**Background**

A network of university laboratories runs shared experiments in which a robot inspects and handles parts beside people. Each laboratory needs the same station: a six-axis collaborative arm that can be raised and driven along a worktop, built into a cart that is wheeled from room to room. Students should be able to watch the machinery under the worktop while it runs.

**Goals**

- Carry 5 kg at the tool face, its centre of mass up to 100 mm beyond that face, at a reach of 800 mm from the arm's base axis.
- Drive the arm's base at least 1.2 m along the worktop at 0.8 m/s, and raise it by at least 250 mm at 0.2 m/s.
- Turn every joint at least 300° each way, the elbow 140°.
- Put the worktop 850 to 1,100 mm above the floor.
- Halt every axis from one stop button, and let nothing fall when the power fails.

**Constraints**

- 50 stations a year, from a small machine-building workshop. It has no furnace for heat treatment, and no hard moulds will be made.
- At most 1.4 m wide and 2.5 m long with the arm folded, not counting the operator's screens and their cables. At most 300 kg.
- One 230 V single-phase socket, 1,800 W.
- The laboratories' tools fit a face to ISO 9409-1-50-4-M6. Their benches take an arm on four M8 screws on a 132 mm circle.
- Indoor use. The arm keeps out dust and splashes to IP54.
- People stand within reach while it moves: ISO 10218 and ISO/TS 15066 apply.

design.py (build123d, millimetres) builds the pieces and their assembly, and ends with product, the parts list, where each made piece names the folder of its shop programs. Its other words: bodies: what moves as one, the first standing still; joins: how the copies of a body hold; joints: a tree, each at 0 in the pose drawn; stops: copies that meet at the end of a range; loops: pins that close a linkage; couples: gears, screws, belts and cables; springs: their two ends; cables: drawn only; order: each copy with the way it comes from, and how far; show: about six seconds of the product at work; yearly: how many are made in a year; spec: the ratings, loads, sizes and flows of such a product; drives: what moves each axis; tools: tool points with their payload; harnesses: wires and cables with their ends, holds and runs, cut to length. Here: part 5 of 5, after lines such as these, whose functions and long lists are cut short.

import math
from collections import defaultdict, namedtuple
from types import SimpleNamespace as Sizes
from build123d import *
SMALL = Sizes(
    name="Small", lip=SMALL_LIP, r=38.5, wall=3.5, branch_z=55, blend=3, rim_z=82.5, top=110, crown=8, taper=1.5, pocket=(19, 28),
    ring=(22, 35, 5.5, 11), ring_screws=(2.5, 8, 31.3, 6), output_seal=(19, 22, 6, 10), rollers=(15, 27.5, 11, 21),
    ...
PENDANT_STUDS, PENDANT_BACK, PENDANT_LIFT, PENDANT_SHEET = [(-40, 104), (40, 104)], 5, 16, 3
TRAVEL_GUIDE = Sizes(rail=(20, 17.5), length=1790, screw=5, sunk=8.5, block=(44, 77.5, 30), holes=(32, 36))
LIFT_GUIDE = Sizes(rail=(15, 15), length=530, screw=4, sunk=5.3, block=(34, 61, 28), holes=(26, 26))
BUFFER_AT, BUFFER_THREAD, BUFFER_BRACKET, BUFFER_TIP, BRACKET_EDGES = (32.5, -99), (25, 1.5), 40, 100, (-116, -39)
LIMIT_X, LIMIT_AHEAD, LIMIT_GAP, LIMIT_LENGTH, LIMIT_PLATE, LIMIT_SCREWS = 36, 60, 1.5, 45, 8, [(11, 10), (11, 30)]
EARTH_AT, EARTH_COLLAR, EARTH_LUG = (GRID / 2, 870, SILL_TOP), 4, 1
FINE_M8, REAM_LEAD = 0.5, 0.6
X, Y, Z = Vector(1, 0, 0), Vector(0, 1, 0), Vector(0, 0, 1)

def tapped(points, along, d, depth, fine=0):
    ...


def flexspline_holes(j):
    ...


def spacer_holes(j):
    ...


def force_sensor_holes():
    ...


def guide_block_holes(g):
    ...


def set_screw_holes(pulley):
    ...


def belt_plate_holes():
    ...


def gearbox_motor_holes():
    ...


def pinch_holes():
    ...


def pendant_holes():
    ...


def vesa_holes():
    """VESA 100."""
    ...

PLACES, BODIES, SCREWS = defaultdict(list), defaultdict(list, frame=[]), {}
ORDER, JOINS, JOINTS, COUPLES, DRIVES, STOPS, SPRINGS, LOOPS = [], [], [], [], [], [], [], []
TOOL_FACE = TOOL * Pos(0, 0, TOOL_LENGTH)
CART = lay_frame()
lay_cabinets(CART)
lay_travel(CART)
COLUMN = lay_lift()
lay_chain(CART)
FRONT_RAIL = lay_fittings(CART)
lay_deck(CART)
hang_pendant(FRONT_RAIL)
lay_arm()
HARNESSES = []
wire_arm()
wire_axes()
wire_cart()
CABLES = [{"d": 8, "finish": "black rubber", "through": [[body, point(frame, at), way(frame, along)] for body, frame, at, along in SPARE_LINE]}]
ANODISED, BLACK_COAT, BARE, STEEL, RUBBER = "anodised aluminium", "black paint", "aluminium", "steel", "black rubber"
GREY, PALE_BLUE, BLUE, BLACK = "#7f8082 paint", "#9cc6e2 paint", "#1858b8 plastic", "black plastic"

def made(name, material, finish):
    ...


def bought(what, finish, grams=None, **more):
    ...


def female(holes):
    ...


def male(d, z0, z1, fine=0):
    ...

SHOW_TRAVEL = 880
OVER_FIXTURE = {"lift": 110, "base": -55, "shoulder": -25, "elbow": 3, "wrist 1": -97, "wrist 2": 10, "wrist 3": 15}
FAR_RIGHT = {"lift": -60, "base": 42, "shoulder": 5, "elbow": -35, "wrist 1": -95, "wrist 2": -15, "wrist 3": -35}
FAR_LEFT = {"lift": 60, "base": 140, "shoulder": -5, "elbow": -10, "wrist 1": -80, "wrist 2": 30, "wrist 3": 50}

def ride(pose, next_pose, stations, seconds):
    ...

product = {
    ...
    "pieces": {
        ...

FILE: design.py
        "Small wave washer": bought("bearing preload wave washer for 26, 2.2 free, 70 N at 1.2", STEEL, 0.4, material="spring steel", flexible=True),
        "Small bearing shim": bought("precision shim ring 30x37, 0.3 to 0.38", STEEL, 0.9),
        "Small hub dowel": {"bought": "ISO2338 3x12"},
        "Small drive board": made("Small drive board", "FR4", "green plastic"),
        "Small cap": made("Small cap", "PA12", PALE_BLUE),
        "Small cap gasket": made("Small cap gasket", "rubber EPDM", RUBBER),
        "Small slide ring": made("Small slide ring", "PET", BLACK),
        "Small flexspline": bought("high-torque strain wave gear set, size 14, 100:1, with short cup to order", STEEL, 22, threads=female(flexspline_holes(SMALL))),
        "Small circular spline": bought("high-torque strain wave gear set, size 14, 100:1, with short cup to order", STEEL, 43),
        "Small wave generator": bought("high-torque strain wave gear set, size 14, 100:1, with short cup to order", STEEL, 26),
        "Small stator": bought("frameless servo motor 50 mm, 48 V, 0.3 N m", "copper", 110),
        "Small rotor": bought("frameless servo motor 50 mm, 48 V, 0.3 N m", "blackened steel", 35),
        "Small output bearing outer ring": bought("crossed roller bearing RB3010, 30x55x10", STEEL, 72),
        "Small output bearing inner ring": bought("crossed roller bearing RB3010, 30x55x10", STEEL, 48),
        "Small rotor bearing outer ring": bought("BEARING 6803", STEEL),
        "Small rotor bearing inner ring": bought("BEARING 6803", STEEL),
        "Small shaft seal": bought("shaft seal 17x23x3", RUBBER, 1, material="rubber NBR"),
        "Small output seal": bought("shaft seal 38x44x4", RUBBER, 3, material="rubber NBR"),
        "Small ring seal": {"bought": "ORING 68.5x1"},
        "Small shaft circlip": bought("circlip DIN 471 15x1", "blackened steel", 0.7, material="spring steel", flexible=True),
        "Small motor encoder ring": bought("reflective code ring 33 on aluminium hub, bore 15", STEEL, 9),
        "Small output encoder ring": bought("reflective absolute code ring 20 on aluminium hub, bore 11", STEEL, 2.5),
        "Small lead bush": bought("nylon grommet bush for a hole of 8, 3 long", BLACK, 0.1, material="PA6"),
        "Small tail bush": bought("polymer plain bush 11x13x5", "beige plastic", 0.3, material="acetal (POM)"),
        "Small board spacer": bought("hexagon spacer M2.5 x 27, male and female", "brass", 3, threads=female(spacer_holes(SMALL)) + male(SMALL.screw, 0, -2.8)),
        "Tie post": bought("hexagon post M2.5 x 20, stud 3", "brass", 2.5, threads=male(2.5, 0, -2.8)),
        "Tool tie post": bought("hexagon post M2.5 x 20, stud 6", "brass", 2.6, threads=male(2.5, 0, -6)),
        "Trunk grommet": bought("gripping grommet for a hole of 21, cable 5", RUBBER, 1.4, material="rubber EPDM"),
        "Elbow grommet": bought("gripping grommet for a hole of 21, cable 3", RUBBER, 1.4, material="rubber EPDM"),
        "Wrist grommet": bought("gripping grommet for a hole of 11, cable 3", RUBBER, 0.4, material="rubber EPDM"),
        "Tool grommet": bought("gripping grommet for a hole of 11, cable 2", RUBBER, 0.4, material="rubber EPDM"),
        "Bore circlip": bought("circlip DIN 472 42x1.75", "blackened steel", 5, material="spring steel", flexible=True),
        "Dowel 8": {"bought": "ISO2338 8x16"},
        "Tool seal": {"bought": "ORING 63x1.5"},
        "Foot seal": {"bought": "ORING 110x1.5"},
        "Sensor nut": {"bought": "ISO4035 M12x1"},
        "Lock nut M5": {"bought": "ISO7040 M5"},
        "Lock nut M6": {"bought": "ISO7040 M6"},
        "Earth stud": bought("earthing stud M6 with toothed collar", "zinc steel", 9, threads=male(6, 0, -10) + male(6, EARTH_COLLAR, 14)),
        "Set screw M8x30": bought("set screw ISO 4026, M8 x 30", "blackened steel", 9, threads=male(8, 0, 30)),
        "Brake solenoid": bought("locking solenoid 13 mm, 48 V 1 W, with hardened bolt of 6 and return spring", STEEL, 10, threads=male(8, 0, -3, FINE_M8)),
        "Brake pin": bought("locking solenoid 13 mm, 48 V 1 W, with hardened bolt of 6 and return spring", STEEL, 2.5),
        "Brake spring": bought("locking solenoid 13 mm, 48 V 1 W, with hardened bolt of 6 and return spring", STEEL, 0.1, material="spring steel"),
        "Dowel 3": {"bought": "ISO2338 3x6"},
        "Dowel 4": {"bought": "ISO2338 4x8"},
        "Dowel 6": {"bought": "ISO2338 6x10"},
        "Slot nut M6": bought("T-slot nut, slot 8, M6", "zinc steel", 10, threads=female(tapped([(0, 0, -2.5)], -Z, 6, 8))),
        "Slot nut M8": bought("T-slot nut, slot 8, M8", "zinc steel", 10, threads=female(tapped([(0, 0, -2.5)], -Z, 8, 8))),
        "Cable clip 4": bought("cable clip for slot 8, 4 mm", BLACK, 2, material="PA6"),
        "Cable clip 7": bought("cable clip for slot 8, 7 mm", BLACK, 2, material="PA6"),
        "Castor top": bought("swivel castor 125 with brake, 150 kg", "black paint", 300),
        "Castor fork": bought("swivel castor 125 with brake, 150 kg", "black paint", 480),
        "Castor wheel": bought("swivel castor 125 with brake, 150 kg", BLACK, 380),
        "Control box": bought("robot control box, 100 to 240 V in, 48 V 600 W out, with braking resistor and safety inputs", "#8b8480 paint", 12000),
        "Drive cabinet": bought("two-axis servo drive cabinet, 230 V, with main switch, breakers, controller, safe stop 1, brake outputs and 24 V supply", "#141c38 paint", 14000),
        "Travel rail": bought("linear ball guide, size 20, rail 1790", STEEL, 3950),
        "Travel block": bought("linear ball guide, size 20, rail 1790", STEEL, 300, threads=female(guide_block_holes(TRAVEL_GUIDE))),
        "Lift rail": bought("linear ball guide, size 15, rail 530", STEEL, 770),
        "Lift block": bought("linear ball guide, size 15, rail 530", STEEL, 180, threads=female(guide_block_holes(LIFT_GUIDE))),
        "Belt plate": bought("toothed clamping plate for belt AT10, seven teeth", STEEL, 90, threads=female(belt_plate_holes())),
        "Travel pulley": bought("timing pulley AT10, 16 teeth, keyed", BARE, 110, threads=female(set_screw_holes("Travel pulley"))),
        "Motor pulley": bought("timing pulley HTD 5M, 24 teeth, bore 14, keyed", BARE, 58, threads=female(set_screw_holes("Motor pulley"))),
        "Screw pulley": bought("timing pulley HTD 5M, 24 teeth, bore 10, keyed", BARE, 48, threads=female(set_screw_holes("Screw pulley"))),
        "Travel belt": bought("steel-corded timing belt 25 AT10, open, 3880 long", RUBBER, 615, material="TPU"),
        "Lift belt": bought("timing belt HTD 270-5M-15", RUBBER, 15, material="rubber CR"),
        "Pulley key": bought("parallel key DIN 6885 A 8x7x22", STEEL, 9),
        "Gearbox key": bought("parallel key DIN 6885 A 6x6x20", STEEL, 5),
        "Pulley bearing outer ring": bought("BEARING 6004", STEEL),
        "Pulley bearing inner ring": bought("BEARING 6004", STEEL),
        "Screw head bearing outer ring": bought("double-row angular contact ball bearing 3201, 12x32x15.9", STEEL, 40),
        "Screw head bearing inner ring": bought("double-row angular contact ball bearing 3201, 12x32x15.9", STEEL, 18),
        "Screw tail bearing outer ring": bought("BEARING 6001", STEEL),
        "Screw tail bearing inner ring": bought("BEARING 6001", STEEL),
        "Bore cap": bought("sealing cap 42x7", BLACK, 10),
        "Travel gearbox": bought("servo gearmotor 750 W, 230 V, multi-turn encoder, spring-applied brake, right-angle gearbox 5:1", "#a9adad paint", 4400, threads=female(gearbox_motor_holes())),
        "Gearbox output": bought("servo gearmotor 750 W, 230 V, multi-turn encoder, spring-applied brake, right-angle gearbox 5:1", STEEL, 130),
        "Travel motor": bought("servo gearmotor 750 W, 230 V, multi-turn encoder, spring-applied brake, right-angle gearbox 5:1", "black paint", 3300),
        "Lift motor": bought("servo motor 400 W, 230 V, with multi-turn encoder and spring-applied brake", "black paint", 1600),
        "Lift motor shaft": bought("servo motor 400 W, 230 V, with multi-turn encoder and spring-applied brake", STEEL, 85),
        "Travel buffer": bought("adjustable shock absorber M25x1.5, stroke 25, 68 J", "blackened steel", 310, threads=male(BUFFER_THREAD[0], 0, BUFFER_TIP - 34, BUFFER_THREAD[1])),
        "Buffer knob": bought("adjustable shock absorber M25x1.5, stroke 25, 68 J", BLUE, 40),
        "Limit sensor": bought("inductive sensor M12x1, 24 V, 4 mm on all metals, normally closed", STEEL, 30, threads=male(12, 0, -LIMIT_LENGTH)),
        "Ball screw": bought("ball screw 20x10 with flanged nut", STEEL, 1250, threads=male(12, 20, 26)),
        "Ball nut": bought("ball screw 20x10 with flanged nut", STEEL, 310),
        "Screw lock nut": bought("precision lock nut M12x1", "blackened steel", 8, threads=female(tapped([(0, 0, 0)], Z, 12, 5.8))),
        "Lift buffer": bought("polyurethane buffer 18x15 with M6 stud", BLACK, 9, threads=male(6, 0, -12)),
        "Energy chain link": bought("energy chain 64 x 27 inside, radius 72, with end brackets and strain relief", BLACK, 40, material="PA6-GF30"),
        "Fixed chain bracket": bought("energy chain 64 x 27 inside, radius 72, with end brackets and strain relief", BLACK, 55, material="PA6-GF30"),
        "Moving chain bracket": bought("energy chain 64 x 27 inside, radius 72, with end brackets and strain relief", BLACK, 70, material="PA6-GF30"),
        "Light strip": bought("blue LED strip 24 V 12 W, self-adhesive", "#5a48ff plastic", 110),
        "Handle": bought("bow handle 160", BLACK, 120, material="PA6-GF30"),
        "Post cap": bought("profile end cap 80x80", BLACK, 28, material="PA6-GF30"),
        "Pendant": bought("teach pendant, 12 inch touch screen, with emergency stop", "#8fb4cc plastic", 1500, threads=female(pendant_holes())),
        "Pendant screen": bought("teach pendant, 12 inch touch screen, with emergency stop", "#cfe2ff plastic", 270),
        "Pendant stud": bought("grooved hanging stud, neck 8, M5", STEEL, 11, threads=male(5, PENDANT_BACK, PENDANT_BACK + 8)),
        "Stop button": bought("teach pendant, 12 inch touch screen, with emergency stop", "#c0281e plastic", 30),
        "Monitor": bought("monitor 20 inch, USB-C 20 V 20 W, VESA 100", BLACK, 2900, threads=female(vesa_holes())),
        "Monitor arm": bought("monitor arm, VESA 100", "black paint", 1100),
        "Base socket": bought("panel socket M12 power, 4 pins with leads, and an earth pin on its shell", STEEL, 22, threads=male(12, 0, -16)),
        "Tool socket": bought("panel socket M8, 8 pins, with leads", STEEL, 7, threads=male(8, 0, -10, FINE_M8)),
        "Force sensor": bought("six-axis force and torque sensor cell, 200 N, 20 N m", BARE, 40, threads=female(force_sensor_holes())),
        "Camera": bought("smart camera 24 V 6 W with lens cover", "#e8cc14 paint", 390),
        "Lens hood": bought("smart camera 24 V 6 W with lens cover", BLACK, 20),
        "Base conduit": bought("corrugated conduit 34, base length", BLACK, 17, material="PA6"),
        "Conduit anchor": bought("conduit end bracket 34", BLACK, 45, material="PA6", threads=female(pinch_holes()[1:])),
        "Upper arm conduit clip": bought("conduit clip 34 with saddle for tube 86", BLACK, 28, material="PA6"),
        "Upper arm strap": bought("hook-and-loop strap 18 wide, for tube 86", "black fabric", 6, material="fabric"),
        "Upper arm conduit": bought("corrugated conduit 34, upper arm length", BLACK, 40, material="PA6", flexible=True),
        "Forearm conduit clip": bought("conduit clip 34 with saddle for tube 75", BLACK, 28, material="PA6"),
        "Forearm strap": bought("hook-and-loop strap 18 wide, for tube 75", "black fabric", 6, material="fabric"),
        "Forearm conduit": bought("corrugated conduit 34, forearm length", BLACK, 40, material="PA6", flexible=True),
        "Belt guard": made("Belt guard", "PA12", BLACK),
        "Washer M6": {"bought": "ISO7089 M6"},
        "Set screw M4x6": bought("set screw ISO 4029, M4 x 6", "blackened steel", 0.4, threads=male(4, 0, 6)),
        "Wide washer M8": bought("washer ISO 7094 M8, 9x28x3", "zinc steel", 13),
        "Angle bracket": bought("angle bracket 40x40 for slot 8", BARE, 35),
        **SCREWS,
        "Button screw M8x25": bought("central screw M8x25 for slot 8, its button head serrated to cut through anodising", "zinc steel", 11, threads=male(8, 0, -25)),
    },
    "bodies": dict(BODIES),
    "joins": JOINS,
    "joints": JOINTS,
    "stops": STOPS,
    "loops": LOOPS,
    "couples": COUPLES,
    "springs": SPRINGS,
    "drives": DRIVES,
    "tools": [{"on": "Tool flange-1", "at": TOOL_FACE.position, "payload_kg": 5}],
    "cables": CABLES,
    "harnesses": HARNESSES,
    "order": ORDER,
    "show": [
        {"move": OVER_FIXTURE, "seconds": 1.5},
        *ride(OVER_FIXTURE, FAR_RIGHT, range(0, SHOW_TRAVEL + 1, 20), 2),
        {"move": FAR_LEFT, "seconds": 1.5},
        *ride(FAR_LEFT, dict.fromkeys(FAR_LEFT, 0), range(SHOW_TRAVEL, -1, -20), 2),
    ],
    "spec": {"grams": 230000, "volts": 230, "watts": 1800, "mates": [["Tool flange-1", "PCD 50"], ["Foot-1", "PCD 132"]]},
}
